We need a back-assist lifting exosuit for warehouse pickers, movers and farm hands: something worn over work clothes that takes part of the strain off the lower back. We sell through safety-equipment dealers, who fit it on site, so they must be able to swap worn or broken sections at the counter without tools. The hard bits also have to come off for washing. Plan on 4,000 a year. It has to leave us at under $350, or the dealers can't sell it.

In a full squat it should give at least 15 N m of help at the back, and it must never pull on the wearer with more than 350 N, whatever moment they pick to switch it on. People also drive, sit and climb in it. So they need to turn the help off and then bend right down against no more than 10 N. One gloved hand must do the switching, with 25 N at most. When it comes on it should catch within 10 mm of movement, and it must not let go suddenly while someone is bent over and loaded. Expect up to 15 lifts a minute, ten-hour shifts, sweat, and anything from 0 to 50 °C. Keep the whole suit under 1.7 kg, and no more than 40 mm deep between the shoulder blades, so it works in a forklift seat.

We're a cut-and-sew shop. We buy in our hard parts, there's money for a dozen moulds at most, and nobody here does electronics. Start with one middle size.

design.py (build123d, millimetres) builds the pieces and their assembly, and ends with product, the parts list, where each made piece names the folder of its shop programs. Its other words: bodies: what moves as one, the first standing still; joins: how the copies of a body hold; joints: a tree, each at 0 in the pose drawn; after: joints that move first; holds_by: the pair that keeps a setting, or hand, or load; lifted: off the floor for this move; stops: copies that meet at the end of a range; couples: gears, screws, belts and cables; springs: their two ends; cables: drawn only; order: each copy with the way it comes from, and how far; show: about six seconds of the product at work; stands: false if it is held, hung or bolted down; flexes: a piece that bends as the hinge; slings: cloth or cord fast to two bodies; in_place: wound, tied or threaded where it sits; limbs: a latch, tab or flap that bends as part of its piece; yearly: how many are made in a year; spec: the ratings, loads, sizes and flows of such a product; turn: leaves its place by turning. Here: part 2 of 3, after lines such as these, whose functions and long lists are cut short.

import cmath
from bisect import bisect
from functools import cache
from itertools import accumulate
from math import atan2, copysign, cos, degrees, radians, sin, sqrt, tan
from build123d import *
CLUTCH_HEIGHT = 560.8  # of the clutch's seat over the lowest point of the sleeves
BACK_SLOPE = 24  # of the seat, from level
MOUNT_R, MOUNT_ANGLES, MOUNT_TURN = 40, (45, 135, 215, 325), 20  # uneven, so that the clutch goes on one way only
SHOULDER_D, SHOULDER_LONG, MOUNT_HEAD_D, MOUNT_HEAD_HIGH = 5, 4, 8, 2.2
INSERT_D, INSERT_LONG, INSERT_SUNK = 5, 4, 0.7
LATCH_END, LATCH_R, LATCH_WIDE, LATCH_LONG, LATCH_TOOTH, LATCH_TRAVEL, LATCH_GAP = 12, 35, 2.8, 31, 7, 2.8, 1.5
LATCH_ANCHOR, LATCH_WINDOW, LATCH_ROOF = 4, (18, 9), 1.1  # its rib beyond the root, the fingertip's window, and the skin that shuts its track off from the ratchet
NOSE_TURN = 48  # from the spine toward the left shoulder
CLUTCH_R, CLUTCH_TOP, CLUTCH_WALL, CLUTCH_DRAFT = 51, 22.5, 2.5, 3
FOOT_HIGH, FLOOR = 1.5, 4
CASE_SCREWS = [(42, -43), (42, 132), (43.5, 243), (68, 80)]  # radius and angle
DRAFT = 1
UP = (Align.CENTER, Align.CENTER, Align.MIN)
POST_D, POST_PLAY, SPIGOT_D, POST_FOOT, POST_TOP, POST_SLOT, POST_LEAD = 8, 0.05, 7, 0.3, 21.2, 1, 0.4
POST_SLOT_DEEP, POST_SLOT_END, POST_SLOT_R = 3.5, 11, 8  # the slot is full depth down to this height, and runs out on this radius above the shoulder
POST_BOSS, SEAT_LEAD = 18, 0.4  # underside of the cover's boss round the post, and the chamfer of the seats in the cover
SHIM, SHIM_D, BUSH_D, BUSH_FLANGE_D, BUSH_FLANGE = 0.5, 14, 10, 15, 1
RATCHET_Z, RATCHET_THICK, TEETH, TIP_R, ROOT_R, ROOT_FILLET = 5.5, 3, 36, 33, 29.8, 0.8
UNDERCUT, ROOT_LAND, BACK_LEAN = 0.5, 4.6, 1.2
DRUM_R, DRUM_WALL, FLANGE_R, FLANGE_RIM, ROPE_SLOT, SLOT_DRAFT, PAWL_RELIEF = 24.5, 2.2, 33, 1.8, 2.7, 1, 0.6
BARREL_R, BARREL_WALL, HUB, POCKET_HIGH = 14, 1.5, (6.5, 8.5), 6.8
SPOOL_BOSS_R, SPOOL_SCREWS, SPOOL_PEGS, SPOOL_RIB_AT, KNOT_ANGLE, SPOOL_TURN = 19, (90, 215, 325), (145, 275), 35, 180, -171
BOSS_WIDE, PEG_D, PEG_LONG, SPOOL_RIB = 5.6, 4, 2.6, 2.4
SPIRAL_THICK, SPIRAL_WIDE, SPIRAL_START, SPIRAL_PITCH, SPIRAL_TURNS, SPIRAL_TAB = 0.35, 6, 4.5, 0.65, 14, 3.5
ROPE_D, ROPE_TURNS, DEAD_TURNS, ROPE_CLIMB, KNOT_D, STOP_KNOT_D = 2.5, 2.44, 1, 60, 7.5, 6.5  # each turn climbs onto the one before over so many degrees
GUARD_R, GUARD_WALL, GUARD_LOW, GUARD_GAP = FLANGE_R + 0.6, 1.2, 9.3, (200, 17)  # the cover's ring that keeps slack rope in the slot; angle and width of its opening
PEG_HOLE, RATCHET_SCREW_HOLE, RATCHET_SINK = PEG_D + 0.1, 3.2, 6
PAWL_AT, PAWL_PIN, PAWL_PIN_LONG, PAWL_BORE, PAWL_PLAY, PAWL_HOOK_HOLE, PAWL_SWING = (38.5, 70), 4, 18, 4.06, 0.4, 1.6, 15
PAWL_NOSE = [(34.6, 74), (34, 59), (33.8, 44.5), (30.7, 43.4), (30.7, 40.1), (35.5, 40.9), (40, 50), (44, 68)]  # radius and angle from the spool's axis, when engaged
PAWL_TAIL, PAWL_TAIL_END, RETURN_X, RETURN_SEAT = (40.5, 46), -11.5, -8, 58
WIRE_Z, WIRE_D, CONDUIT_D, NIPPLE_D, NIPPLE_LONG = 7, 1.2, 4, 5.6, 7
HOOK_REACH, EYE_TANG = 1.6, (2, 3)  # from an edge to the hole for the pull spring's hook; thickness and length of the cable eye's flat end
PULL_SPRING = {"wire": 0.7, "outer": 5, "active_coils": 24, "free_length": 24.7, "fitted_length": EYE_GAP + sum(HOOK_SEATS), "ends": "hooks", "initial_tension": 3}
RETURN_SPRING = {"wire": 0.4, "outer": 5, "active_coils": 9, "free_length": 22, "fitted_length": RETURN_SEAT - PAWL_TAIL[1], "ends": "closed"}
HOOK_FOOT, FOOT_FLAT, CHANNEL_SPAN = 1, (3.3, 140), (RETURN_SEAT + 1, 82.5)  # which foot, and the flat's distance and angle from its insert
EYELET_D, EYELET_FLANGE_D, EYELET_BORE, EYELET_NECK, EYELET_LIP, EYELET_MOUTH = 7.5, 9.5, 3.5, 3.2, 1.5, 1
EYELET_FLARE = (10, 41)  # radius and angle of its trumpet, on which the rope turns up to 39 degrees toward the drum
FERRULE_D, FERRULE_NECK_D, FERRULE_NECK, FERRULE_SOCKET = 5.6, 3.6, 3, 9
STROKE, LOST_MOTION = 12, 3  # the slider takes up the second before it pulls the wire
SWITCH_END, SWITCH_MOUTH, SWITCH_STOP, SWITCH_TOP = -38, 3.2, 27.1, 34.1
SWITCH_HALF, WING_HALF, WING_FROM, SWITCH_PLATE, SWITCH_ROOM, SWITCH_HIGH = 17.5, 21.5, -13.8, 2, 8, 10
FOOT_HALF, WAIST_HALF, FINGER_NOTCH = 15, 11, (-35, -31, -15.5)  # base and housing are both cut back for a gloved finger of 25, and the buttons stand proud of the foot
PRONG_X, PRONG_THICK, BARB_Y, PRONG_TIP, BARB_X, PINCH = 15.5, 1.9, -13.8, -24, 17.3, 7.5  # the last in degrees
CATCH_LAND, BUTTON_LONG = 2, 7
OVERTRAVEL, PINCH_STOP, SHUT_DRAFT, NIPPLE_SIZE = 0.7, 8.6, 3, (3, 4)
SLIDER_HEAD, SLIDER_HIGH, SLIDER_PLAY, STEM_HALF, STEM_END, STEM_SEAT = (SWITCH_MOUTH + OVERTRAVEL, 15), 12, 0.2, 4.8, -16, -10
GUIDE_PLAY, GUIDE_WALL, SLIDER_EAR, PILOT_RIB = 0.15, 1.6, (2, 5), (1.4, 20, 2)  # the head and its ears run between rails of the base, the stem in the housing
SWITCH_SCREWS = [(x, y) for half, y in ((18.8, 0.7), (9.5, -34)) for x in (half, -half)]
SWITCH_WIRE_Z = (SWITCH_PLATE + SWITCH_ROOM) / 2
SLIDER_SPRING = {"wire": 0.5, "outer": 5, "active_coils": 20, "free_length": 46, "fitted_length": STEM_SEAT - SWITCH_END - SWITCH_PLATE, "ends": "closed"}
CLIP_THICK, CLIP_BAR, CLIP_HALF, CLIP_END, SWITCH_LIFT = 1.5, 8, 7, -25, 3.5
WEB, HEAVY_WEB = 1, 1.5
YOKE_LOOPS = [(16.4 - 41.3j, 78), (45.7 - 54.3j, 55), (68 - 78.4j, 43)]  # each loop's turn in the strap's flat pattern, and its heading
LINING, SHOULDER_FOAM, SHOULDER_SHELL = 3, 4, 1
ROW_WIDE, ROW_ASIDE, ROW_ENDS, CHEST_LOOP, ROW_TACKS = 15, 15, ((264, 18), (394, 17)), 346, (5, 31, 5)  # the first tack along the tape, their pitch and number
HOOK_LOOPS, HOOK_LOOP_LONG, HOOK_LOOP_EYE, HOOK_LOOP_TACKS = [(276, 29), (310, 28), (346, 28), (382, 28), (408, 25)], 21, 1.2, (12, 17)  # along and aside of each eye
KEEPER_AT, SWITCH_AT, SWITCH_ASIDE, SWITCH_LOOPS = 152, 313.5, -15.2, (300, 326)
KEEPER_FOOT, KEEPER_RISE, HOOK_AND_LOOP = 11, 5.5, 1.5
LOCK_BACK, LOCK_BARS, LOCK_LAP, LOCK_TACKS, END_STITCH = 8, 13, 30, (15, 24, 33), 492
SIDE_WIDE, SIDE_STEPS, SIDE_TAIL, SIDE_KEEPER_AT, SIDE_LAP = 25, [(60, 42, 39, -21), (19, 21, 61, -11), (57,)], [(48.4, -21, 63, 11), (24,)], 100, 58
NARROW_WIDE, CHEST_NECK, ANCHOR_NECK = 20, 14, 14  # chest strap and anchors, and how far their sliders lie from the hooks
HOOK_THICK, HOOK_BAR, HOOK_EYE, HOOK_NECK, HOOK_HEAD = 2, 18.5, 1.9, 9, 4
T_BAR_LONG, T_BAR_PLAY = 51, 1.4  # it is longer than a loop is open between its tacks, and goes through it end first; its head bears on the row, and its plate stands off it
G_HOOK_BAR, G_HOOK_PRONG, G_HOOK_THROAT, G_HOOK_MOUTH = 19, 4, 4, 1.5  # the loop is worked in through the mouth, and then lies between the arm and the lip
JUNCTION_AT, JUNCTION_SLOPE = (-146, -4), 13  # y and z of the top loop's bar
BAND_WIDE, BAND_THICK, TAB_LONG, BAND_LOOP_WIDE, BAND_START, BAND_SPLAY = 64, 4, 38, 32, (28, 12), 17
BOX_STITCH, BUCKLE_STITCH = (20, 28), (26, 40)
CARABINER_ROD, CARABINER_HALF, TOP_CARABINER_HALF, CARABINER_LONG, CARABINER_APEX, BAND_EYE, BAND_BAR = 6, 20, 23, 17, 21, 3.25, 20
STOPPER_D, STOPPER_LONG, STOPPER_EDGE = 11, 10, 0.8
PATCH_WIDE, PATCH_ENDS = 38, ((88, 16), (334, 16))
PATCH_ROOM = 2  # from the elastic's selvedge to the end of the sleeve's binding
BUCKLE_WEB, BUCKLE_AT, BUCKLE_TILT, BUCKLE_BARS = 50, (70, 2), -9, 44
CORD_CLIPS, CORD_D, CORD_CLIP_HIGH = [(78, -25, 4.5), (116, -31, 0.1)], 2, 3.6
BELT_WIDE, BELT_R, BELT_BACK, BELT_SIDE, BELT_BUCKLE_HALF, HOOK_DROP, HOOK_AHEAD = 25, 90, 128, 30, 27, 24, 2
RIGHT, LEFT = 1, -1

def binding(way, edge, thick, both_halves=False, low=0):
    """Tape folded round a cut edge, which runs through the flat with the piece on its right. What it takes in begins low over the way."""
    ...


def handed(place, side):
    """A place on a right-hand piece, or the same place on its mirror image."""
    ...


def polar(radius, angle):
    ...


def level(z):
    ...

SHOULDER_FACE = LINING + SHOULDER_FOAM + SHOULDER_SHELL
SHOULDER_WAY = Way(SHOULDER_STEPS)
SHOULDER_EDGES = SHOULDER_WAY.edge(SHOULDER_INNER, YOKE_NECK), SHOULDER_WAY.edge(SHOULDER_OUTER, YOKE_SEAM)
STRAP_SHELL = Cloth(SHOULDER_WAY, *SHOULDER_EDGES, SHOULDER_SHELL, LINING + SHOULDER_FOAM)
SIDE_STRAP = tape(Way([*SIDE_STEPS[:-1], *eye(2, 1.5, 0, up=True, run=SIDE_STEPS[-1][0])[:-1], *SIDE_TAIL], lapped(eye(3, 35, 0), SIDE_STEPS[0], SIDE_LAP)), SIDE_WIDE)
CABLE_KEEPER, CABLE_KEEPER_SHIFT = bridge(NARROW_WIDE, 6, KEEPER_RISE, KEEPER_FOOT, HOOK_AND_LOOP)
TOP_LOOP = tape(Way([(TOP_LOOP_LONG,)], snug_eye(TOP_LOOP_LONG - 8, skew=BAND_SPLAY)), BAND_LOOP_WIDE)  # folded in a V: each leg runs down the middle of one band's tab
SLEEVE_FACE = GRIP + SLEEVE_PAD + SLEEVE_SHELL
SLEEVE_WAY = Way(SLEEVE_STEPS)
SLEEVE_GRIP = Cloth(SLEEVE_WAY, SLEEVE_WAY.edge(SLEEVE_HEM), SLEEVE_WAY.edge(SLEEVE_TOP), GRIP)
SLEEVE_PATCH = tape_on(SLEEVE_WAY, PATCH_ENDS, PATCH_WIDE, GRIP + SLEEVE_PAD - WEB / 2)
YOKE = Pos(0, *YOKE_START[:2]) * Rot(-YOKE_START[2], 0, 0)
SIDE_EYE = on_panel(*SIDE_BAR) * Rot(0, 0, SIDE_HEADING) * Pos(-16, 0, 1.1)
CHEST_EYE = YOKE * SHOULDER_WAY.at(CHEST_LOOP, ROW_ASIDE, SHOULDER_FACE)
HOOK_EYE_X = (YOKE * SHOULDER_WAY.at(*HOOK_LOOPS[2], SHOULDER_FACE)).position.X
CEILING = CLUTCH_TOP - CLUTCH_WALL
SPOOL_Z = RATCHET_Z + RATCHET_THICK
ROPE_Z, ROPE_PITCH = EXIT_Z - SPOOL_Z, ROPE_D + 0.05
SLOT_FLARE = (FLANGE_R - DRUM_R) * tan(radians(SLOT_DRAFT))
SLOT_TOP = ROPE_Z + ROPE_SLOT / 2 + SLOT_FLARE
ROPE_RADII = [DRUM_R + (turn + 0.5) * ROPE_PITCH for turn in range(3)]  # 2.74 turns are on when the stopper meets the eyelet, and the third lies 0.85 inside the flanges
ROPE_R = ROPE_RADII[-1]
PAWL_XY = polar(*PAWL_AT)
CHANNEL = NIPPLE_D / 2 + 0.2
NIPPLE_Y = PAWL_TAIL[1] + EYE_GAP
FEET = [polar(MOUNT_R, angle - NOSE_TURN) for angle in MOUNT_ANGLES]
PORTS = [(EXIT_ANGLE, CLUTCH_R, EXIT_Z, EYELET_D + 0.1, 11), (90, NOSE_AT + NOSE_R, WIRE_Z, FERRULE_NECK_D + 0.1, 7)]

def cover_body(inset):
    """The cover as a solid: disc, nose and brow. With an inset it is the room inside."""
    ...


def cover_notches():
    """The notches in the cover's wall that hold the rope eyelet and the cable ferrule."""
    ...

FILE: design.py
@cache
def make_clutch_cover():
    body, room, notches = cover_body(0), cover_body(CLUTCH_WALL), cover_notches()
    with BuildPart() as inside:  # bosses and ribs
        with BuildSketch(level(RATCHET_Z)):
            with Locations([polar(*screw) for screw in CASE_SCREWS]):
                Circle(3)
        extrude(amount=CEILING + 1 - RATCHET_Z, taper=-DRAFT)
        with BuildSketch(level(SPOOL_Z + PAWL_PLAY)):
            with Locations(PAWL_XY):
                Circle(PAWL_PIN)
        extrude(amount=CEILING + 1 - SPOOL_Z, taper=-DRAFT)
        with BuildSketch(level(WIRE_Z + CHANNEL)):  # ribs over the cable eye and the return spring
            with Locations((0, NIPPLE_Y - 3)):
                Rectangle(1.3, 22)
            with Locations((RETURN_X, RETURN_SEAT - 3)):
                Rectangle(1.3, 8)
        extrude(amount=CEILING - 1 - WIRE_Z - CHANNEL, taper=-DRAFT)
        with BuildSketch(level(POST_BOSS)):
            Circle(SHIM_D / 2 - 0.5)
        extrude(amount=CEILING + 1 - POST_BOSS, taper=-CLUTCH_DRAFT)
        with BuildSketch(level(GUARD_LOW)):  # rope guard
            Circle(GUARD_R + GUARD_WALL)
            Circle(GUARD_R, mode=Mode.SUBTRACT)
            with Locations(polar(GUARD_R, GUARD_GAP[0])):
                Rectangle(10, GUARD_GAP[1], rotation=GUARD_GAP[0], mode=Mode.SUBTRACT)
        extrude(amount=CEILING + 1 - GUARD_LOW, taper=-0.6)
        with BuildSketch(level(GUARD_LOW)):  # ties it to the pawl's boss
            with Locations(polar(GUARD_R + 2, PAWL_AT[1])):
                Rectangle(3, PAWL_PIN + 1, rotation=PAWL_AT[1])
        extrude(amount=CEILING + 1 - GUARD_LOW, taper=-DRAFT)
        add(room, mode=Mode.INTERSECT)
    with BuildPart() as cover:
        add(body)
        add([room, notches], mode=Mode.SUBTRACT)
        add(inside.part)
        for z, diameter, top, centres in ((RATCHET_Z, 2.4, CEILING, [polar(*screw) for screw in CASE_SCREWS]), (SPOOL_Z + PAWL_PLAY, PAWL_PIN + 0.3, CEILING, [PAWL_XY])):
            with BuildSketch(level(z)):
                with Locations(centres):
                    Circle(diameter / 2)
            extrude(amount=top - z, taper=0.55, mode=Mode.SUBTRACT)
        with Locations((0, 0, POST_BOSS)):  # seat of the post
            Cylinder(POST_D / 2 + 0.05, POST_TOP + 0.3 - POST_BOSS, align=UP, mode=Mode.SUBTRACT)
        for place, radius in (((0, 0, POST_BOSS), POST_D / 2 + 0.05), ((*PAWL_XY, SPOOL_Z + PAWL_PLAY), PAWL_PIN / 2 + 0.15)):  # lead-ins
            with Locations(place):
                Cone(radius + SEAT_LEAD, radius - SEAT_LEAD, 2 * SEAT_LEAD, align=UP, mode=Mode.SUBTRACT)
    return cover.part


def latch_track():
    """The blind track in the base for the panel's latch tooth: an entry, a ramp, and the step that it drops behind."""
    inner, outer, barb = LATCH_R - LATCH_WIDE - LATCH_TRAVEL - 0.8, LATCH_R + 0.4, LATCH_R - LATCH_TRAVEL + 0.4
    near, far = LATCH_END - LATCH_TOOTH - 0.4, LATCH_END + 0.3
    entry = cmath.rect(1, radians(MOUNT_TURN))
    points = [near - 1j * inner, near - 1j * outer, far - 1j * outer, far - 1j * barb, far + 0.9 - 1j * barb,
              *(entry * point for point in (near - 1j * outer, far - 1j * outer, far - 1j * inner, near - 1j * inner))]
    with BuildSketch() as track:
        Polygon(*[(p.real, p.imag) for p in points], align=None, rotation=-NOSE_TURN)
    return track.sketch


def pawl_stop():
    """Centre of the post that the pawl's back meets when it is out of the teeth."""
    pivot, swing = complex(*PAWL_XY), cmath.rect(1, radians(PAWL_SWING))
    a, b = (pivot + (complex(*polar(*corner)) - pivot) * swing for corner in PAWL_NOSE[-3:-1])
    centre = (a + b) / 2 - 1.53j * (b - a) / abs(b - a)
    return centre.real, centre.imag


def pin_seat():
    """The blind hole in the base for the pawl's pin, which the cover shuts in from above."""
    with BuildPart() as seat:
        with BuildSketch(level(FOOT_HIGH)):
            with Locations(PAWL_XY):
                Circle(PAWL_PIN / 2 + 0.04)
        extrude(amount=RATCHET_Z - FOOT_HIGH, taper=-0.6)
    return seat.part


@cache
def make_clutch_base():
    footprint, track = cover_body(0).faces().sort_by(Axis.Z)[0], Pos(0, 0, FOOT_HIGH) * latch_track()
    screws, pin_hole = [polar(*screw) for screw in CASE_SCREWS], pin_seat()
    roof = Pos(0, 0, FLOOR) * offset(make_hull(latch_track().edges()), CLUTCH_WALL / 2 + 0.3)
    with BuildPart() as base:
        extrude(footprint, FLOOR - FOOT_HIGH, dir=(0, 0, -1))
        extrude(roof, LATCH_ROOF, dir=(0, 0, 1))
        for centres, radius, low, high in ((FEET, 4.75, 0, INSERT_SUNK + INSERT_LONG), ([(0, 0)], 6, POST_FOOT, FLOOR), (screws, 4.5, FLOOR, RATCHET_Z),
                                           ([PAWL_XY], 4.4, POST_FOOT, RATCHET_Z - 0.1)):
            with Locations([(*centre, low) for centre in centres]):
                Cylinder(radius, high - low, align=UP)
        with Locations(Pos(*FEET[HOOK_FOOT], FLOOR) * Rot(0, 0, FOOT_FLAT[1]) * Pos(FOOT_FLAT[0])):  # clears the pull spring's hook
            Box(INSERT_D, 2 * INSERT_D, 1, align=(Align.MIN, Align.CENTER, Align.MIN), mode=Mode.SUBTRACT)
        for start, arc in ((145, 62), (254, 48)):  # lips that centre the cover
            with BuildSketch(Plane.XZ.rotated((0, 0, start))):
                with Locations((CLUTCH_R - CLUTCH_WALL - 0.3, FLOOR)):
                    Rectangle(1.4, 2, align=(Align.MAX, Align.MIN))
            revolve(axis=Axis.Z, revolution_arc=arc)
        for angle, radius, z, seat, wide in PORTS:  # tongues that fill the cover's notches
            with BuildSketch(level(FLOOR)):
                with Locations(polar(radius - 1.45, angle)):
                    Rectangle(2.3, wide - 0.3, rotation=angle)
            extrude(amount=z - FLOOR - 0.1, taper=CLUTCH_DRAFT)
            with BuildSketch(Plane((*polar(radius - 3, angle), z), z_dir=polar(1, angle))):
                Circle(seat / 2)
            extrude(amount=4, mode=Mode.SUBTRACT)
        with BuildSketch(level(FLOOR)):  # channel of the cable eye, seat of the return spring, stop of the pawl
            with Locations([(side * (CHANNEL + 0.7), sum(CHANNEL_SPAN) / 2) for side in (1, -1)]):
                Rectangle(1.4, CHANNEL_SPAN[1] - CHANNEL_SPAN[0])
            with Locations((RETURN_X, RETURN_SEAT + 0.7)):
                Rectangle(9, 1.5)
            with Locations([(RETURN_X + side * 3.8, RETURN_SEAT - 2) for side in (1, -1)]):
                Rectangle(1.4, 6)
            with Locations(pawl_stop()):
                Circle(1.55)
        extrude(amount=WIRE_Z + CHANNEL - FLOOR - 0.5, taper=DRAFT)
        for centres, diameter, low, high in ((FEET, INSERT_D, 0, FLOOR + 1), (FEET, SHOULDER_D + 0.4, 0, INSERT_SUNK), ([(0, 0)], SPIGOT_D - 0.06, 0, FLOOR),
                                             (screws, 3.2, 0, RATCHET_Z), (screws, 6.2, 0, FLOOR - 0.5)):
            with Locations([(*centre, low) for centre in centres]):
                Cylinder(diameter / 2, high - low, align=UP, mode=Mode.SUBTRACT)
        extrude(track, FLOOR - FOOT_HIGH, dir=(0, 0, 1), mode=Mode.SUBTRACT)
        add(pin_hole, mode=Mode.SUBTRACT)
    return base.part


def turned(*profile):
    """A round piece about Z from its (radius, z) outline."""
    with BuildPart() as piece:
        with BuildSketch(Plane.XZ):
            Polygon(*profile, align=None)
        revolve(axis=Axis.Z)
    return piece.part


def ring(outer, bore, high):
    return turned((bore / 2, 0), (outer / 2, 0), (outer / 2, high), (bore / 2, high))


def make_spool_post():
    journal, spigot, lead = (POST_D - POST_PLAY) / 2, SPIGOT_D / 2, POST_LEAD
    with BuildPart() as post:
        with BuildSketch(Plane.XZ):
            Polygon((0, POST_FOOT), (spigot - lead, POST_FOOT), (spigot, POST_FOOT + lead), (spigot, FLOOR), (journal, FLOOR), (journal, POST_TOP - lead),
                    (journal - lead, POST_TOP), (0, POST_TOP), align=None)
        revolve(axis=Axis.Z)
        with BuildSketch(Plane.XZ):  # takes the inner end of the rotor spring
            centre = journal - POST_SLOT_DEEP + POST_SLOT_R
            SlotCenterPoint((centre, POST_TOP), (centre, POST_SLOT_END), 2 * POST_SLOT_R)
        extrude(amount=POST_SLOT / 2, both=True, mode=Mode.SUBTRACT)
    return post.part


def ratchet_outline():
    """Sharp corners of the notches, counter-clockwise: top and root of the face, root and top of the back."""
    notch = (TIP_R, UNDERCUT), (ROOT_R, 0), (ROOT_R, ROOT_LAND), (TIP_R, ROOT_LAND + BACK_LEAN)
    return [polar(radius, k * 360 / TEETH + angle) for k in range(TEETH) for radius, angle in notch]


def make_ratchet():
    with BuildPart() as ratchet:
        with BuildSketch() as wheel:
            Polygon(*ratchet_outline(), align=None)
            fillet([corner for corner in wheel.vertices() if corner.center().length < ROOT_R + 1], ROOT_FILLET)
            Circle(BUSH_D / 2, mode=Mode.SUBTRACT)
            with Locations([polar(SPOOL_BOSS_R, angle) for angle in SPOOL_PEGS]):
                Circle(PEG_HOLE / 2, mode=Mode.SUBTRACT)
        extrude(amount=RATCHET_THICK)
        with Locations([Pos(*polar(SPOOL_BOSS_R, angle)) * Rot(180, 0, 0) for angle in SPOOL_SCREWS]):
            CounterSinkHole(RATCHET_SCREW_HOLE / 2, RATCHET_SINK / 2, counter_sink_angle=90)
    return ratchet.part


def rope_window():
    """The hole in the drum's wall that the rope's knot bears behind."""
    with BuildPart() as window:
        with BuildSketch(Plane((*polar(DRUM_R - DRUM_WALL - 0.5, KNOT_ANGLE), ROPE_Z), polar(1, KNOT_ANGLE + 90), polar(1, KNOT_ANGLE))):
            RectangleRounded(ROPE_SLOT + 0.3, ROPE_SLOT - 0.1, 0.8)
        extrude(amount=DRUM_WALL + 1, taper=-0.6)
    return window.part


@cache
def make_spool():
    lean, bore, window = POCKET_HIGH * tan(radians(0.6)), POST_D / 2 + 0.1, rope_window()
    low, high, wall = ROPE_Z - ROPE_SLOT / 2, ROPE_Z + ROPE_SLOT / 2, DRUM_R - DRUM_WALL
    with BuildPart() as spool:
        with BuildSketch(Plane.XZ) as section:
            Polygon((bore, HUB[1]), (bore, HUB[0] + 0.2), (bore + 0.2, HUB[0]), (BARREL_R - lean, HUB[0]), (BARREL_R, 0),
                    (BARREL_R + BARREL_WALL, 0), (BARREL_R + BARREL_WALL + lean, POCKET_HIGH), (wall - lean, POCKET_HIGH), (wall, 0),
                    (ROOT_R - 2, 0), (ROOT_R - 0.5, PAWL_RELIEF), (FLANGE_R, PAWL_RELIEF), (FLANGE_R, low - SLOT_FLARE), (DRUM_R, low), (DRUM_R, high),
                    (FLANGE_R, SLOT_TOP), (FLANGE_R, SLOT_TOP + FLANGE_RIM), (wall, HUB[1]), align=None)
            fillet([corner for corner in section.vertices() if corner.X > DRUM_R - 0.1 and abs(corner.Y - ROPE_Z) < ROPE_SLOT / 2 + 2 * SLOT_FLARE], 0.5)
        revolve(axis=Axis.Z)
        with BuildSketch():  # screw bosses, peg roots and a rib, each joined fully to both walls
            for angles, wide in ((SPOOL_SCREWS, BOSS_WIDE), (SPOOL_PEGS, PEG_D + 0.2), ((SPOOL_RIB_AT,), SPOOL_RIB)):
                for angle in angles:
                    with Locations(polar((BARREL_R + wall + BARREL_WALL) / 2, angle)):
                        Rectangle(wall - BARREL_R, wide, rotation=angle)
        extrude(amount=POCKET_HIGH + 0.5, taper=-0.6)
        with Locations([(*polar(SPOOL_BOSS_R, angle), -PEG_LONG) for angle in SPOOL_PEGS]):
            Cone(PEG_D / 2 - 0.05, PEG_D / 2, PEG_LONG, align=UP)
        with Locations([polar(SPOOL_BOSS_R, angle) for angle in SPOOL_SCREWS]):
            Cone(1.25, 1.15, HUB[1], align=UP, mode=Mode.SUBTRACT)
        with Locations([(*polar(SPOOL_BOSS_R, angle), 2) for angle in SPOOL_PEGS]):  # cores out the pegs' roots
            Cone(1, 1.1, HUB[1] - 2, align=UP, mode=Mode.SUBTRACT)
        with BuildSketch(Plane.YZ.offset(BARREL_R - 0.6)):  # slit for the rotor spring's hook
            Trapezoid(1.4, HUB[0] - 0.1, 88.5, align=(Align.CENTER, Align.MIN))
        extrude(amount=BARREL_WALL + 1, mode=Mode.SUBTRACT)
        add(window, mode=Mode.SUBTRACT)
    return spool.part


def pawl_outline():
    """Corners of the pawl about its pivot, counter-clockwise from the root of its tail."""
    low, high = PAWL_TAIL
    nub = [(RETURN_X + 1, high), (RETURN_X + 1, high + 2.5), (RETURN_X - 1, high + 2.5), (RETURN_X - 1, high)]
    corners = [(2, low), *(polar(*corner) for corner in PAWL_NOSE), (4, high), *nub, (PAWL_TAIL_END, high), (PAWL_TAIL_END, low)]
    return [(x - PAWL_XY[0], y - PAWL_XY[1]) for x, y in corners]


PAWL_HOOK = (-PAWL_XY[0], PAWL_TAIL[1] - HOOK_REACH - PAWL_XY[1])


def make_pawl():
    with BuildPart() as pawl:
        with BuildSketch():
            Polygon(*pawl_outline(), align=None)
            Circle(PAWL_BORE / 2, mode=Mode.SUBTRACT)
            with Locations(PAWL_HOOK):
                Circle(PAWL_HOOK_HOLE / 2, mode=Mode.SUBTRACT)
        extrude(amount=RATCHET_THICK)
    return pawl.part


EYELET_OUTER = EYELET_NECK / 2 + EYELET_LIP
EYELET_THROAT = EYELET_OUTER - EYELET_MOUTH
EYELET_INNER = round(EYELET_THROAT - EYELET_FLARE[0] * sin(radians(EYELET_FLARE[1])), 1)


def make_rope_eyelet():
    bore, neck, flange, half, flare = EYELET_BORE / 2, EYELET_D / 2, EYELET_FLANGE_D / 2, EYELET_NECK / 2, EYELET_FLARE[0]
    bell = (bore + flare - sqrt(flare ** 2 - (EYELET_THROAT - EYELET_INNER) ** 2), EYELET_INNER)
    with BuildPart() as eyelet:
        with BuildSketch(Plane.XZ):
            with BuildLine():
                Polyline(bell, (flange, EYELET_INNER), (flange, -half), (neck, -half), (neck, half), (flange, half), (flange, EYELET_OUTER), (bore + EYELET_MOUTH, EYELET_OUTER))
                TangentArc((bore, EYELET_THROAT), (bore + EYELET_MOUTH, EYELET_OUTER), tangent=(0, 1))
                TangentArc((bore, EYELET_THROAT), bell, tangent=(0, -1))
            make_face()
        revolve(axis=Axis.Z)
    return eyelet.part


def make_rope_stopper():
    """A cap over the knot at the top carabiner."""
    bore, room, rim = ROPE_D / 2, KNOT_D / 2, STOPPER_D / 2
    with BuildPart() as stopper:
        with BuildSketch(Plane.XZ) as wall:
            Polygon((room + 0.15, 0), (rim, 0), (rim - 0.3, STOPPER_LONG), (bore, STOPPER_LONG), (bore, KNOT_D), (room, KNOT_D), align=None)
            fillet(wall.vertices().sort_by(Axis.X)[-1:], STOPPER_EDGE)
            fillet(wall.vertices().group_by(Axis.Y)[-1].sort_by(Axis.X)[-1:], 2)
        revolve(axis=Axis.Z)
    return stopper.part


def coil(spring):
    return ring(spring["outer"], spring["outer"] - 2 * spring["wire"], spring["fitted_length"])


def make_pull_spring():
    return coil(PULL_SPRING)


def make_return_spring():
    return coil(RETURN_SPRING)


def make_slider_spring():
    return coil(SLIDER_SPRING)


# ---------------------------------------------------------------- switch

def switch_outline(top):
    half = [(FOOT_HALF, SWITCH_END), (FOOT_HALF, FINGER_NOTCH[0]), (WAIST_HALF, FINGER_NOTCH[1]), (WAIST_HALF, FINGER_NOTCH[2]), (SWITCH_HALF, BARB_Y - 1),
            (WING_HALF, WING_FROM + 3), (WING_HALF, SWITCH_MOUTH)]
    half += [(SWITCH_HALF, SWITCH_MOUTH + 4), (SWITCH_HALF, top)] * (top > SWITCH_MOUTH)
    with BuildSketch() as outline:
        Polygon(*half, *[(-x, y) for x, y in half[::-1]], align=None)
        fillet(outline.vertices().group_by(Axis.Y)[0], 2)
        if top > SWITCH_MOUTH:
            fillet(outline.vertices().group_by(Axis.Y)[-1], 1.5)
    return outline.sketch


def ferrule_socket(beyond=0):
    """The seat of the conduit's ferrule in the switch base, and the hole that the wire passes with its nipple on."""
    depth = SWITCH_TOP - SWITCH_STOP
    with BuildPart() as socket:
        with Locations(Pos(0, SWITCH_TOP + beyond, SWITCH_WIRE_Z) * Rot(90, 0, 0)):
            Cylinder(2.42, depth - 2 + beyond, align=UP)
            Cylinder(NIPPLE_SIZE[0] / 2 + 0.2, depth + 0.5 + beyond, align=UP)
    return socket.part


@cache
def make_switch_base():
    outline, depth, socket = switch_outline(SWITCH_TOP), SWITCH_TOP - SWITCH_STOP, ferrule_socket()
    with BuildPart() as base:
        extrude(outline, SWITCH_PLATE, dir=(0, 0, 1))
        with BuildSketch(level(SWITCH_PLATE)):  # the wall that stops the slider, the socket of the conduit, and the rails
            with Locations((0, SWITCH_STOP + 1)):
                Rectangle(2 * (PRONG_X - SLIDER_EAR[0] - 1), 2)
            with Locations((0, SWITCH_STOP + depth / 2)):
                Rectangle(8, depth)
            with Locations([(side * (PRONG_X + GUIDE_PLAY + SWITCH_HALF) / 2, SWITCH_MOUTH + 0.1) for side in (1, -1)]):
                Rectangle(SWITCH_HALF - PRONG_X - GUIDE_PLAY, SWITCH_TOP - SWITCH_MOUTH - 1.8, align=(Align.CENTER, Align.MIN))
        extrude(amount=SWITCH_ROOM + 1 - SWITCH_PLATE, taper=DRAFT)
        with BuildSketch(level(SWITCH_PLATE)):  # ribs that locate the housing by the walls of its guide
            with Locations([(side * (STEM_HALF + GUIDE_PLAY + GUIDE_WALL + 0.1 + PILOT_RIB[0] / 2), SWITCH_MOUTH - 1) for side in (1, -1)]):
                Rectangle(*PILOT_RIB[:2], align=(Align.CENTER, Align.MAX))
        extrude(amount=PILOT_RIB[2], taper=6)
        with Locations(SWITCH_SCREWS):
            Hole(1.2)
        add(socket, mode=Mode.SUBTRACT)
    return base.part


@cache
def housing_room():
    """What is hollow in the switch housing: the way of the prongs with their catches and pinch stops, the guide of the stem and the channel of the spring."""
    lane, guide, mouth, foot = PRONG_X + SLIDER_PLAY, STEM_HALF + GUIDE_PLAY, SWITCH_MOUTH + 1, PRONG_TIP - 0.8
    wall, recess, land = guide + GUIDE_WALL, BARB_X + 0.5, WING_FROM + CATCH_LAND
    with BuildPart() as room:
        with BuildSketch(level(SWITCH_PLATE)):
            Polygon((wall, PRONG_TIP + 3), (PINCH_STOP, PRONG_TIP + 3), (PINCH_STOP, foot), (WING_HALF, foot),
                    *((x, BARB_Y + 0.05) for x in (WING_HALF, lane)), (lane, land), (recess, land + 3), (recess, BARB_Y + STROKE + 0.3),
                    (lane, BARB_Y + STROKE + 0.3), (lane, mouth), (wall, mouth), align=None)
            Polygon((0, SWITCH_END + SWITCH_PLATE), (2.9, SWITCH_END + SWITCH_PLATE), (2.9, STEM_END - 2 * OVERTRAVEL), (guide, STEM_END - 2 * OVERTRAVEL),
                    (guide, mouth), (0, mouth), align=None)
            mirror(about=Plane.YZ)
        extrude(amount=SWITCH_ROOM - SWITCH_PLATE, taper=0.6)
        with BuildSketch(level(SWITCH_PLATE)):  # cores out the foot
            with Locations([(side * 5.8, PRONG_TIP + 1.4) for side in (1, -1)]):
                Rectangle(2.6, PRONG_TIP + 1.4 - SWITCH_END - SWITCH_PLATE, align=(Align.CENTER, Align.MAX))
        extrude(amount=SWITCH_ROOM - SWITCH_PLATE, taper=DRAFT)
    return room.part


@cache
def housing_body():
    outline = Pos(0, 0, SWITCH_PLATE) * switch_outline(SWITCH_MOUTH)
    with BuildPart() as body:
        extrude(outline, SWITCH_HIGH - SWITCH_PLATE, dir=(0, 0, 1), taper=SHUT_DRAFT)
    return body.part


@cache
def make_switch_housing():
    body, room = housing_body(), housing_room()
    with BuildPart() as housing:
        add(body)
        add(room, mode=Mode.SUBTRACT)
        with Locations([(*screw, SWITCH_PLATE) for screw in SWITCH_SCREWS]):
            Cone(0.89, 0.82, SWITCH_ROOM + 0.6 - SWITCH_PLATE, align=UP, mode=Mode.SUBTRACT)
    return housing.part

SLIDER_LOW, SLIDER_TALL = SWITCH_PLATE + SLIDER_PLAY, SWITCH_ROOM - SWITCH_PLATE - 2 * SLIDER_PLAY
SWITCH_NIPPLE_Y = SLIDER_HEAD[1] - 2


@cache
def slider_room():
    """The pockets in the slider's underside: the nipple's seat with its lost motion and the wire's slot, and two that core out the head."""
    y0, y1 = SLIDER_HEAD
    with BuildPart() as room:
        with BuildSketch(level(SLIDER_LOW)):
            with Locations([(side * 8.5, (y0 + y1) / 2) for side in (1, -1)]):
                Rectangle(9.6, y1 - y0 - 4)
            with Locations((0, SWITCH_NIPPLE_Y)):
                Rectangle(NIPPLE_SIZE[0] + 0.5, NIPPLE_SIZE[1] + LOST_MOTION + 1, align=(Align.CENTER, Align.MAX))
        extrude(amount=SLIDER_HIGH - 2 - SLIDER_LOW, taper=DRAFT)
        with BuildSketch(level(SLIDER_LOW)):
            with Locations((0, y1 - 1)):
                Rectangle(1.7, 4)
        extrude(amount=SWITCH_WIRE_Z + 1 - SLIDER_LOW, taper=DRAFT)
    return room.part


@cache
def slider_head():
    y0, y1 = SLIDER_HEAD
    with BuildPart() as head:
        with BuildSketch(level(SLIDER_LOW)):
            with Locations((0, (y0 + y1) / 2)):
                RectangleRounded(2 * PRONG_X - 0.2, y1 - y0, 1.8)
        extrude(amount=SLIDER_HIGH - SLIDER_LOW, taper=SHUT_DRAFT)
        fillet(head.edges().group_by(Axis.Z)[-1], 1)
    return head.part


@cache
def make_switch_slider():
    (y0, y1), inner, head, room = SLIDER_HEAD, PRONG_X - PRONG_THICK, slider_head(), slider_room()
    with BuildPart() as slider:
        add(head)
        with BuildSketch(level(SLIDER_LOW)):  # the prongs with their buttons and ears, and the stem: a fork round the spring
            Polygon((inner, y1 + SLIDER_EAR[1]), (inner, PRONG_TIP), (PRONG_X - 0.3, PRONG_TIP), (BARB_X, BARB_Y - BUTTON_LONG), (BARB_X, BARB_Y), (PRONG_X, BARB_Y),
                    (PRONG_X, y1 + SLIDER_EAR[1]), align=None)
            Polygon((0, STEM_SEAT), (2.7, STEM_SEAT), (2.7, STEM_END), (STEM_HALF, STEM_END), (STEM_HALF, y0 + 1), (2.7, y0 + 1), (2.7, STEM_SEAT + 2), (0, STEM_SEAT + 2), align=None)
            mirror(about=Plane.YZ)
        extrude(amount=SLIDER_TALL, taper=0.6)
        with BuildSketch(level(SLIDER_HIGH)):  # thumb ridge
            with Locations((0, y1 - 2.9)):
                SlotOverall(22, 2.2)
        extrude(amount=1.5, taper=10)
        add(room, mode=Mode.SUBTRACT)
    return slider.part


@cache
def make_switch_clip():
    (half, y), low = SWITCH_SCREWS[0], -SWITCH_LIFT + 0.4
    with BuildPart() as clip:
        with BuildSketch(level(-CLIP_THICK)):
            with Locations((0, y)):
                RectangleRounded(2 * half + 4.6, CLIP_BAR, 3)
            with Locations(SWITCH_SCREWS[:2]):
                Circle(1.2, mode=Mode.SUBTRACT)
        extrude(amount=CLIP_THICK)
        with BuildSketch(Plane.YZ):  # the tongue that goes down through the loop, with a barb at its tip
            Polygon((y + 1, -1), (y - CLIP_BAR / 2, -1), (y - CLIP_BAR / 2, -CLIP_THICK), (CLIP_END + 4, -CLIP_THICK), (CLIP_END + 4, -0.9), (CLIP_END + 3, -0.9),
                    (CLIP_END, -CLIP_THICK), (CLIP_END, low + 0.6), (CLIP_END + 2, low), (y - 1, low), (y + 1, -CLIP_THICK), align=None)
        extrude(amount=CLIP_HALF, both=True)
    return clip.part


# ---------------------------------------------------------------- bought parts

def make_rotor_spring():
    """Spiral of stainless strip: a tab in the post's slot, and a hook through the spool's barrel."""
    half, last = SPIRAL_THICK / 2, SPIRAL_START + SPIRAL_TURNS * SPIRAL_PITCH
    with BuildPart() as spring:
        with BuildSketch():
            with BuildLine():
                for shift in (-half, half):
                    for k in range(2 * SPIRAL_TURNS):
                        CenterArc((k % 2 * SPIRAL_PITCH / 2, 0), SPIRAL_START + shift + k * SPIRAL_PITCH / 2, 180 * (k % 2), 180)
                for radius in (SPIRAL_START, last):
                    Line((radius - half, 0), (radius + half, 0))
            make_face()
            for x0, x1, y0, y1 in ((SPIRAL_START - SPIRAL_TAB, SPIRAL_START + half, -half, half), (last - half, BARREL_R + 2.2, -half, half), (BARREL_R + 1.9, BARREL_R + 2.2, -3, half)):
                with Locations((x0, y0)):
                    Rectangle(x1 - x0, y1 - y0, align=Align.MIN)
        extrude(amount=SPIRAL_WIDE)
    return spring.part


ROPE_END = Rot(0, 0, KNOT_ANGLE + 360 * ROPE_TURNS) * Pos(ROPE_R, 0, ROPE_Z)
ROPE_EYE_R = CARABINER_ROD / 2 + ROPE_D / 2 + 0.3


def make_wound_rope():
    """The rope's knot in its pocket behind the drum's wall, and its turns, each on the one before."""
    with BuildPart() as rope:
        with BuildLine() as turns:
            for turn, radius in enumerate(ROPE_RADII):
                CenterArc((0, 0), radius, 0, min(360 - ROPE_CLIMB, 360 * (ROPE_TURNS - turn)))
            for inner, outer in zip(ROPE_RADII, ROPE_RADII[1:]):
                Spline(polar(inner, -ROPE_CLIMB), (outer, 0), tangents=(polar(1, 90 - ROPE_CLIMB), (0, 1)), tangent_scalars=(1.07, 1.07))
        with BuildSketch(Plane((ROPE_RADII[0], 0, 0), z_dir=(0, 1, 0))):
            Circle(ROPE_D / 2 - 0.05)
        sweep(path=turns.wire())
        with Locations(Pos(SPOOL_BOSS_R, 0.1) * Rot(0, 90, 0)):
            Cylinder(ROPE_D / 2 - 0.2, ROPE_RADII[0] - SPOOL_BOSS_R, align=UP)
        with Locations((SPOOL_BOSS_R - 0.1, 0)):
            Sphere(STOP_KNOT_D / 2)
    return rope.part


def make_rope_eye():
    """The rope's end, round the top carabiner, and its knot."""
    with BuildPart() as tied:
        Torus(ROPE_EYE_R, ROPE_D / 2, rotation=(90, 0, 0))
        with Locations((-ROPE_EYE_R - KNOT_D / 2, 0, 0)):
            Sphere(KNOT_D / 2)
    return tied.part


def carabiner(corners, gate):
    """A forged frame along corners; gate is the middle, direction and length of the stretch where only its wire gate runs, which hooks over the nose and bears load."""
    with BuildPart() as frame:
        with BuildLine() as path:
            FilletPolyline(*corners, radius=4.4, close=True)
        with BuildSketch(Plane(path.line @ 0, z_dir=path.line % 0)):
            Circle(CARABINER_ROD / 2)
        sweep()
        with Locations(Plane(gate[0], z_dir=gate[1])):
            Cylinder(CARABINER_ROD / 2 + 0.2, gate[2], mode=Mode.SUBTRACT)
            Cylinder(1.1, gate[2] + 1)
    return frame.part


def make_top_carabiner():
    half, side = TOP_CARABINER_HALF, -9
    return carabiner([(0, -half), (0, half), (side, half), (-CARABINER_APEX, 0), (side, -half)], (((side - CARABINER_APEX) / 2, half / 2, 0), (side + CARABINER_APEX, half, 0), 12))


def make_band_carabiner():
    half, long = CARABINER_HALF, CARABINER_LONG
    return carabiner([(0, -half), (0, half), (long, half), (long, -half)], ((long / 2, -half, 0), (1, 0, 0), 7))


def adjuster(web, span, low, high, round_bars, flat_bars):
    """Two side rails with bars between them: round ones (x, diameter) on z = 0, flat ones (x0, x1, z0, z1)."""
    with BuildPart() as frame:
        with BuildSketch(Plane.XZ.offset(web / 2 + 0.6)):
            with Locations((sum(span) / 2, (low + high) / 2)):
                RectangleRounded(span[1] - span[0], high - low, (high - low) / 2.2)
        extrude(amount=2.5 + web / 25)
        mirror(about=Plane.XZ)
        with BuildSketch(Plane.XZ):
            for x, diameter in round_bars:
                with Locations((x, 0)):
                    Circle(diameter / 2)
            for x0, x1, z0, z1 in flat_bars:
                with Locations(((x0 + x1) / 2, (z0 + z1) / 2)):
                    RectangleRounded(x1 - x0, z1 - z0, 0.6)
        extrude(amount=web / 2 + 1.5, both=True)
    return frame.part


def make_ladder_lock():
    return adjuster(SIDE_WIDE, (-4, 35), -2.8, 3.6, [(0, 3.5), (LOCK_BARS, 3.5)], [(LOCK_BARS + 10.5, LOCK_BARS + 14, -0.8, 3), (LOCK_BARS + 13, 34, 1.2, 3.2)])


def make_strap_slider():
    return adjuster(NARROW_WIDE, (-10, 12), -3.2, 5, [(0, 3.4)], [(-8.5, -5, 3, 4.8), (6, 10, -2.6, 0.8)])


def make_sleeve_buckle():
    """Click buckle, shut: the back bar takes the sewn tab, the front bars the adjusting strap."""
    frame = adjuster(BUCKLE_WEB, (-BUCKLE_BARS - 18, 4), -4, 4.5, [(0, 3.5), (-BUCKLE_BARS, 3.5)], [(-BUCKLE_BARS - 16.5, -BUCKLE_BARS - 12, 0, 4)])
    with BuildPart() as buckle:
        add(frame)
        with BuildSketch(Plane.XZ):
            with Locations((-BUCKLE_BARS / 2, 0.8)):
                RectangleRounded(BUCKLE_BARS - 10, 9, 2)
        extrude(amount=BUCKLE_WEB / 2 + 2, both=True)
        with Locations((-BUCKLE_BARS / 2, 0, -0.8)):  # the parting of its two halves
            Box(BUCKLE_BARS, BUCKLE_WEB - 8, 0.8, mode=Mode.SUBTRACT)
        with Locations([(-BUCKLE_BARS / 2, side * (BUCKLE_WEB / 2 + 10), 3) for side in (1, -1)]):  # finger windows over its two buttons
            Cylinder(15, 5, align=UP, mode=Mode.SUBTRACT)
    return buckle.part


def make_belt_buckle():
    """Side-release buckle, shut: one bar takes the sewn end, and the other with its locking bar the end that is adjusted."""
    frame = adjuster(BELT_WIDE, (-BELT_BUCKLE_HALF - 18, BELT_BUCKLE_HALF + 4), -4, 4, [(side * BELT_BUCKLE_HALF, 3.5) for side in (1, -1)],
                     [(-BELT_BUCKLE_HALF - 16.5, -BELT_BUCKLE_HALF - 12, 0, 3.5)])
    with BuildPart() as buckle:
        add(frame)
        Box(2 * BELT_BUCKLE_HALF - 12, BELT_WIDE + 4, 10)
        with Locations([(4, side * (BELT_WIDE / 2 + 5), 5) for side in (1, -1)]):  # finger windows of the side release
            Cylinder(8, 5, mode=Mode.SUBTRACT)
    return buckle.part


def slotted_plate(bar, inner):
    """The plate of a flat fitting, from x = inner to beyond the bar that narrow webbing goes round."""
    with BuildSketch() as plate:
        with Locations((bar + 1.5, 0)):
            RectangleRounded(bar + 1.5 - inner, NARROW_WIDE + 8, 2.5, align=(Align.MAX, Align.CENTER))
        with Locations((bar - 1.5, 0)):
            RectangleRounded(5, NARROW_WIDE + 2, 0.8, align=(Align.MAX, Align.CENTER), mode=Mode.SUBTRACT)
    return plate.sketch


def make_t_bar():
    """Its neck lies under a loop of the row, and its head behind the tacks on both sides."""
    plate, middle = slotted_plate(HOOK_BAR, ROW_WIDE / 2 + T_BAR_PLAY), -ROW_WIDE / 2 - HOOK_HEAD / 2
    with BuildPart() as t_bar:
        with BuildSketch():
            add(plate)
            with Locations((middle, 0)):
                Rectangle(ROW_WIDE / 2 + 3 - middle, HOOK_NECK, align=(Align.MIN, Align.CENTER))
                SlotOverall(T_BAR_LONG, HOOK_HEAD, rotation=90)
        extrude(amount=HOOK_THICK)
    return t_bar.part


def make_g_hook():
    """An arm over the loop, a prong down through it, square to the pull and centred on it, and a lip that turns back under it. The origin is in the loop's eye."""
    face, half = HOOK_LOOP_EYE / 2, ROW_WIDE / 2 + 0.75
    back, throat, top, tip = face - G_HOOK_PRONG, face + G_HOOK_THROAT, NARROW_WIDE / 2 + 4, -half - G_HOOK_PRONG
    plate = slotted_plate(G_HOOK_BAR, throat + G_HOOK_MOUTH)
    with BuildPart() as hook:
        with BuildSketch() as outline:
            add(plate)
            with BuildSketch(mode=Mode.PRIVATE) as crook:
                Polygon((back, top), (back, tip), (throat, tip), (throat, -half), (face, -half), (face, half), (throat, half), (throat, -half + 4),
                        (throat + G_HOOK_MOUTH + 2, -half - 1), (throat + G_HOOK_MOUTH + 5, top), align=None)
                fillet(crook.vertices().group_by(Axis.X)[0], G_HOOK_PRONG - 1)
                fillet(crook.vertices().filter_by_position(Axis.X, face - 0.1, throat + 0.1).filter_by_position(Axis.Y, tip - 0.1, half + 0.1), 0.7)
            add(crook.sketch)
        extrude(amount=HOOK_THICK)
    return hook.part


def make_belt_hook():
    """Clip that is pushed down over the belt; its origin is on the anchor's bar."""
    top, inner = HOOK_DROP + BELT_WIDE / 2 + 0.2, -HOOK_THICK / 2 - HEAVY_WEB
    with BuildPart() as hook:
        with BuildSketch(Plane.XZ) as section:
            Polygon((-1.5, 1), (-1.5, -1), (top, -1), (top, inner), (10.8, inner), (10.8, -1.3), (9.5, -1.3), (6, inner - 1), (6, inner - 2), (top + 2, inner - 2), (top + 2, 1), align=None)
            fillet(section.vertices().group_by(Axis.X)[-1], 2)
        extrude(amount=NARROW_WIDE / 2 + 3.5, both=True)
        with Locations((3.5, 0, 0)):
            Box(4, NARROW_WIDE + 2, 2.2, mode=Mode.SUBTRACT)
    return hook.part


def make_cord_clip():
    with BuildPart() as clip:
        with BuildSketch():
            SlotOverall(17, 9)
            with Locations((3.6, 0), (-3.6, 0)):
                RectangleRounded(4, 4.6, 1.4, mode=Mode.SUBTRACT)
        extrude(amount=CORD_CLIP_HIGH)
        with Locations(Pos(0, 0, CORD_CLIP_HIGH / 2) * Rot(0, 90, 0)):
            Cylinder(CORD_D / 2 + 0.05, 18, mode=Mode.SUBTRACT)
    return clip.part


@cache
def make_bar_tack():
    with BuildPart() as tack:
        with BuildSketch(level(-0.1)):
            SlotOverall(ROW_WIDE - 1, 2, rotation=90)
        extrude(amount=0.7)
    return tack.part


def make_black_tack():
    return make_bar_tack()


@cache
def box_stitch(long, wide):
    with BuildPart() as stitch:
        with BuildSketch(level(-0.1)):
            Rectangle(long, wide)
            Rectangle(long - 1.6, wide - 1.6, mode=Mode.SUBTRACT)
            for side in (1, -1):
                Rectangle(abs(complex(long, wide)) - 2, 0.8, rotation=side * degrees(atan2(wide, long)))
        extrude(amount=0.5)
    return stitch.part


def make_box_stitch():
    return box_stitch(*BOX_STITCH)


def make_buckle_stitch():
    return box_stitch(*BUCKLE_STITCH)


def make_keeper_fastener():
    """Hook tape and loop tape, pressed together."""
    with BuildPart() as fastener:
        Box(KEEPER_FOOT, NARROW_WIDE, HOOK_AND_LOOP, align=UP)
    return fastener.part


STRAP_TIP = (SHOULDER_EDGES[0][-1] + SHOULDER_EDGES[1][-1]) / 2
WING = min(range(len(SHOULDER_EDGES[1])), key=lambda k: SHOULDER_EDGES[1][k].imag)  # where the yoke's lower edge meets the outer one
YOKE_EDGE = tuple(SHOULDER_EDGES[1][WING - 2::-1])


@cache
def bound(way, edge, thick, side=RIGHT, both_halves=False, low=0):
    with BuildPart() as tape_round:
        add(binding(way, edge, thick, both_halves, low))
        if side == LEFT:
            mirror(about=Plane.XZ, mode=Mode.REPLACE)
    return tape_round.part


def make_neck_binding():
    return bound(SHOULDER_WAY, (*SHOULDER_EDGES[0], STRAP_TIP), SHOULDER_FACE, both_halves=True)


def make_yoke_binding():
    """Round the shell alone, so that the yoke's lower edge stays open for the loops."""
    return bound(SHOULDER_WAY, YOKE_EDGE, SHOULDER_SHELL, both_halves=True, low=STRAP_SHELL.lift)


def make_yoke_pad_binding():
    """Round lining and foam, which it draws down under both legs of the loops."""
    return bound(SHOULDER_WAY, YOKE_EDGE, STRAP_SHELL.lift - 2 * WEB, both_halves=True)


def make_right_arm_binding():
    return bound(SHOULDER_WAY, (STRAP_TIP - 1j, *SHOULDER_EDGES[1][:WING + 2:-1]), SHOULDER_FACE)


def make_left_arm_binding():
    return bound(SHOULDER_WAY, (STRAP_TIP - 1j, *SHOULDER_EDGES[1][:WING + 2:-1]), SHOULDER_FACE, LEFT)


def sleeve_rim():
    """The edge that is bound through all three layers, and the notch of the hem, where the elastic comes out from under the shell."""
    hem, top = SLEEVE_GRIP.edges
    across = [(point - SLEEVE_PATCH.start) / SLEEVE_PATCH.heading for point in hem]
    first, *_, last = (k for k, point in enumerate(across) if 0 < point.real < SLEEVE_PATCH.length and point.imag < PATCH_WIDE / 2 + PATCH_ROOM)
    return (*hem[last + 1:], *top[::-1], *hem[:first]), tuple(hem[first:last + 1])


SLEEVE_RIM, SLEEVE_NOTCH = sleeve_rim()
PATCH_TOP = SLEEVE_PATCH.lift + WEB  # in the notch the shell alone is bound, over the elastic


def make_right_sleeve_binding():
    return bound(SLEEVE_WAY, SLEEVE_RIM, SLEEVE_FACE)


def make_left_sleeve_binding():
    return bound(SLEEVE_WAY, SLEEVE_RIM, SLEEVE_FACE, LEFT)


def make_right_notch_binding():
    return bound(SLEEVE_WAY, SLEEVE_NOTCH, SLEEVE_FACE - PATCH_TOP, low=PATCH_TOP)


def make_left_notch_binding():
    return bound(SLEEVE_WAY, SLEEVE_NOTCH, SLEEVE_FACE - PATCH_TOP, LEFT, low=PATCH_TOP)


def make_mounting_screw():
    low = -SHOULDER_LONG - MOUNT_HEAD_HIGH
    with BuildPart() as screw:
        add(turned((0, low), (MOUNT_HEAD_D / 2 - 0.5, low), (MOUNT_HEAD_D / 2, low + 0.5), (MOUNT_HEAD_D / 2, -SHOULDER_LONG), (SHOULDER_D / 2, -SHOULDER_LONG),
                   (SHOULDER_D / 2, 0), (2, 0), (2, INSERT_LONG), (0, INSERT_LONG)))
        with BuildSketch(level(low)):
            RegularPolygon(1.25, 6, major_radius=False)
        extrude(amount=2, mode=Mode.SUBTRACT)
    return screw.part


def pan_screw(diameter, length, head_d, head_high):
    with BuildPart() as screw:
        add(turned((0, -length), (diameter / 10, -length), (diameter / 2, 0.8 * diameter - length), (diameter / 2, 0), (head_d / 2, 0), (head_d / 2, 0.55 * head_high),
                   (head_d / 3, head_high), (0, head_high)))
        with BuildSketch(level(head_high)):
            Rectangle(head_d / 2, head_d / 8)
            Rectangle(head_d / 8, head_d / 2)
        extrude(amount=-head_high / 2, mode=Mode.SUBTRACT)
    return screw.part


def make_case_screw():
    return pan_screw(2.9, 9.5, 5.5, 2.4)


def make_switch_screw():
    return pan_screw(2.2, 8, 4.2, 1.8)


def make_ratchet_screw():
    with BuildPart() as screw:
        add(turned((0, -10), (1.1, -10), (1.5, -9.4), (1.5, -1.5), (3, 0), (0, 0)))
        with BuildSketch():
            RegularPolygon(1, 6, major_radius=False)
        extrude(amount=-1.2, mode=Mode.SUBTRACT)
    return screw.part


def make_insert():
    return turned((2, -INSERT_LONG), (INSERT_D / 2, -INSERT_LONG), (INSERT_D / 2, 0), (2, 0))


def make_pawl_pin():
    return turned((0, 0), (PAWL_PIN / 2 - 0.4, 0), (PAWL_PIN / 2, 0.4), (PAWL_PIN / 2, PAWL_PIN_LONG - 0.4), (PAWL_PIN / 2 - 0.4, PAWL_PIN_LONG), (0, PAWL_PIN_LONG))


def make_spool_bush():
    bore, high = POST_D / 2 + 0.01, BUSH_FLANGE + RATCHET_THICK
    return turned((bore, 0), (BUSH_FLANGE_D / 2, 0), (BUSH_FLANGE_D / 2, BUSH_FLANGE), (BUSH_D / 2 + 0.02, BUSH_FLANGE), (BUSH_D / 2 + 0.02, high), (bore, high))


def make_thrust_washer():
    return ring(SHIM_D, POST_D + 0.1, SHIM)


def make_clutch_ferrule():
    half, wire, end = FERRULE_NECK / 2, WIRE_D / 2 + 0.2, FERRULE_NECK / 2 + FERRULE_SOCKET
    return turned((wire, -half - 1.5), (FERRULE_D / 2, -half - 1.5), (FERRULE_D / 2, -half), (FERRULE_NECK_D / 2, -half), (FERRULE_NECK_D / 2, half), (FERRULE_D / 2, half),
                  (FERRULE_D / 2, end), (CONDUIT_D / 2 + 0.1, end), (CONDUIT_D / 2 + 0.1, half + 1.5), (wire, half + 1.5))


def make_switch_ferrule():
    wire = WIRE_D / 2 + 0.2
    return turned((wire, 0), (2.2, 0), (2.5, 0.3), (2.5, 10), (CONDUIT_D / 2 + 0.1, 10), (CONDUIT_D / 2 + 0.1, 1), (wire, 1))


def make_cable_eye():
    """Swaged on the wire; the pull spring hooks into its cross hole."""
    with BuildPart() as end:
        Cylinder(NIPPLE_D / 2, NIPPLE_LONG, align=UP)
        with Locations([(0, side * (EYE_TANG[0] + NIPPLE_D) / 2, 0) for side in (1, -1)]):
            Box(NIPPLE_D, NIPPLE_D, EYE_TANG[1], align=UP, mode=Mode.SUBTRACT)
        with Locations(Pos(0, 0, HOOK_REACH) * Rot(90, 0, 0)):
            Cylinder(PAWL_HOOK_HOLE / 2, NIPPLE_D, mode=Mode.SUBTRACT)
        with Locations((0, 0, NIPPLE_LONG)):
            Hole(WIRE_D / 2, NIPPLE_LONG - EYE_TANG[1] - 0.5)
    return end.part


def make_cable_nipple():
    return ring(NIPPLE_SIZE[0], WIRE_D, NIPPLE_SIZE[1])


# ---------------------------------------------------------------- finishes
NYLON, WEBBING, YELLOW, MESH = "#19191b fabric", "#232326 fabric", "#f2d40c fabric", "#69722a fabric"
THREAD = "#38383c fabric"
FOAM, LATEX, RUBBER = "#1a1a1a foam", "#2a2e30 rubber", "#202020 rubber"
BLACK, PANEL_BLACK, ALLOY = "#1c1c1e plastic", "#2c2c2f plastic", "#3a3a3e paint"

CUT_PIECES = {
    "Strap shell": ("fabric", NYLON),
    "Strap foam": ("foam", FOAM),
    "Strap lining": ("fabric", MESH),
    "Right strap loop row": ("fabric", WEBBING),
    "Hook loop": ("fabric", WEBBING),
    "Right side strap": ("fabric", WEBBING),
    "Left side strap": ("fabric", WEBBING),
    "Yoke loop": ("fabric", YELLOW),
    "Lock tab": ("fabric", WEBBING),
    "Webbing keeper": ("fabric", WEBBING),
    "Cable keeper": ("fabric", WEBBING),
    "Switch loop": ("fabric", WEBBING),
    "Chest strap": ("fabric", WEBBING),
    "Chest keeper": ("fabric", WEBBING),
    "Right band": ("rubber NR", LATEX),
    "Left band": ("rubber NR", LATEX),
    "Band tab": ("fabric", WEBBING),
    "Band loop": ("fabric", WEBBING),
    "Top loop": ("fabric", WEBBING),
    "Right sleeve loop": ("fabric", WEBBING),
    "Left sleeve loop": ("fabric", WEBBING),
    "Right sleeve shell": ("fabric", NYLON),
    "Left sleeve shell": ("fabric", NYLON),
    "Right sleeve pad": ("foam", FOAM),
    "Left sleeve pad": ("foam", FOAM),
    "Right grip liner": ("rubber CR", RUBBER),
    "Left grip liner": ("rubber CR", RUBBER),
    "Right sleeve elastic": ("fabric", YELLOW),
    "Left sleeve elastic": ("fabric", YELLOW),
    "Right sleeve loop row": ("fabric", WEBBING),
    "Left sleeve loop row": ("fabric", WEBBING),
    "Right buckle strap": ("fabric", WEBBING),
    "Left buckle strap": ("fabric", WEBBING),
    "Buckle tab": ("fabric", WEBBING),
    "Right anchor": ("fabric", WEBBING),
    "Left anchor": ("fabric", WEBBING),
    "Anchor keeper": ("fabric", WEBBING),
    "Belt": ("fabric", WEBBING),
    "Belt keeper": ("fabric", WEBBING),
}


# ---------------------------------------------------------------- where the pieces sit
SIDES = {RIGHT: "Right", LEFT: "Left"}
FLIP, ABOUT, ALONG_Y = Rot(180, 0, 0), Rot(0, 0, 180), Rot(-90, 0, 0)
WEARER = Pos(0, 0, CLUTCH_HEIGHT)
BACK = WEARER * Rot(BACK_SLOPE, 0, 0)
NOSE = BACK * Rot(0, 0, NOSE_TURN)
SPOOL = NOSE * Rot(0, 0, SPOOL_TURN)
EYELET, FERRULE = (NOSE * Plane((*polar(radius - 1.55, angle), z), z_dir=polar(1, angle)).location for angle, radius, z, _, _ in PORTS)


def sided(place, side):
    """A place on the right half of the harness, or its mirror image on the left."""
    return BACK * Rot(0, 0, 90 - 90 * side) * handed(place, side)


def on_strap(side, along, aside=0, lift=0):
    return sided(YOKE * SHOULDER_WAY.at(along, aside, SHOULDER_FACE + lift), side)


def on_sleeve(side, along, aside=0, lift=0):
    return SLEEVE[side] * handed(SLEEVE_WAY.at(along, aside, SLEEVE_FACE + lift), side)


LOCK = {side: on_strap(side, SHOULDER_WAY.end - LOCK_BACK) for side in SIDES}
SIDE_KEEPER = SIDE_EYE * SIDE_STRAP.way.at(SIDE_KEEPER_AT, 0, 2 * WEB + 0.05) * Rot(0, 0, 90)
CHEST = BACK * Plane((0, CHEST_EYE.position.Y, CHEST_EYE.position.Z), (-1, 0, 0), (0, CHEST_EYE.z_axis.direction.Y, CHEST_EYE.z_axis.direction.Z)).location
HOOK_CENTRE = HOOK_THICK / 2 + 0.1
HOOK_EYES = [CHEST * Pos(HOOK_EYE_X) if along == CHEST_LOOP else on_strap(LEFT, along, aside) * Rot(0, 0, 90) for along, aside in HOOK_LOOPS]
G_HOOK = HOOK_EYES[2] * Pos(0, 0, WEB + HOOK_LOOP_EYE + HOOK_THICK / 2) * FLIP * ABOUT
YOKE_TURNS = [sided(YOKE * SHOULDER_WAY.on(*loop, SHOULDER_FACE - 2 * WEB), side) for side in SIDES for loop in YOKE_LOOPS]
KEEPER_PLACE = on_strap(LEFT, KEEPER_AT) * Rot(0, 0, 90) * CABLE_KEEPER_SHIFT
KEEPER_END = KEEPER_PLACE * CABLE_KEEPER.way.at(CABLE_KEEPER.way.end - KEEPER_FOOT / 2, 0, -HOOK_AND_LOOP)
SWITCH = on_strap(LEFT, SWITCH_AT, SWITCH_ASIDE, SWITCH_LIFT) * Rot(0, 0, 90)

JUNCTION = BACK * Pos(0, *JUNCTION_AT) * Rot(JUNCTION_SLOPE, 0, 0) * Rot(0, 0, -90)
TOP_BAR = JUNCTION * Pos(-1, 0, BAND_EYE)
TOP_LEG = (Rot(0, 0, -BAND_SPLAY) * TOP_LOOP.top(0)).position
TOP_FOLD = TOP_BAR * FLIP * Pos(0, (TOP_LEG.X * tan(radians(BAND_SPLAY)) - TOP_LEG.Y) / 2, BAND_EYE) * Rot(0, 0, -BAND_SPLAY)  # centres the V on the bar
ROPE_EYE = TOP_BAR * Pos(0.6 - CARABINER_APEX)
STOPPER = ROPE_EYE * Pos(-ROPE_EYE_R) * Rot(0, -90, 0)
LOWER_BAR = Pos(BAND_BAR, 0, BAND_EYE - 2 * WEB)
BAND_TOP, BAND_END, BAND_CLIP, SLEEVE_EYE, SLEEVE, BUCKLE_FIX, ANCHOR_BAR, ANCHOR = ({} for _ in range(8))
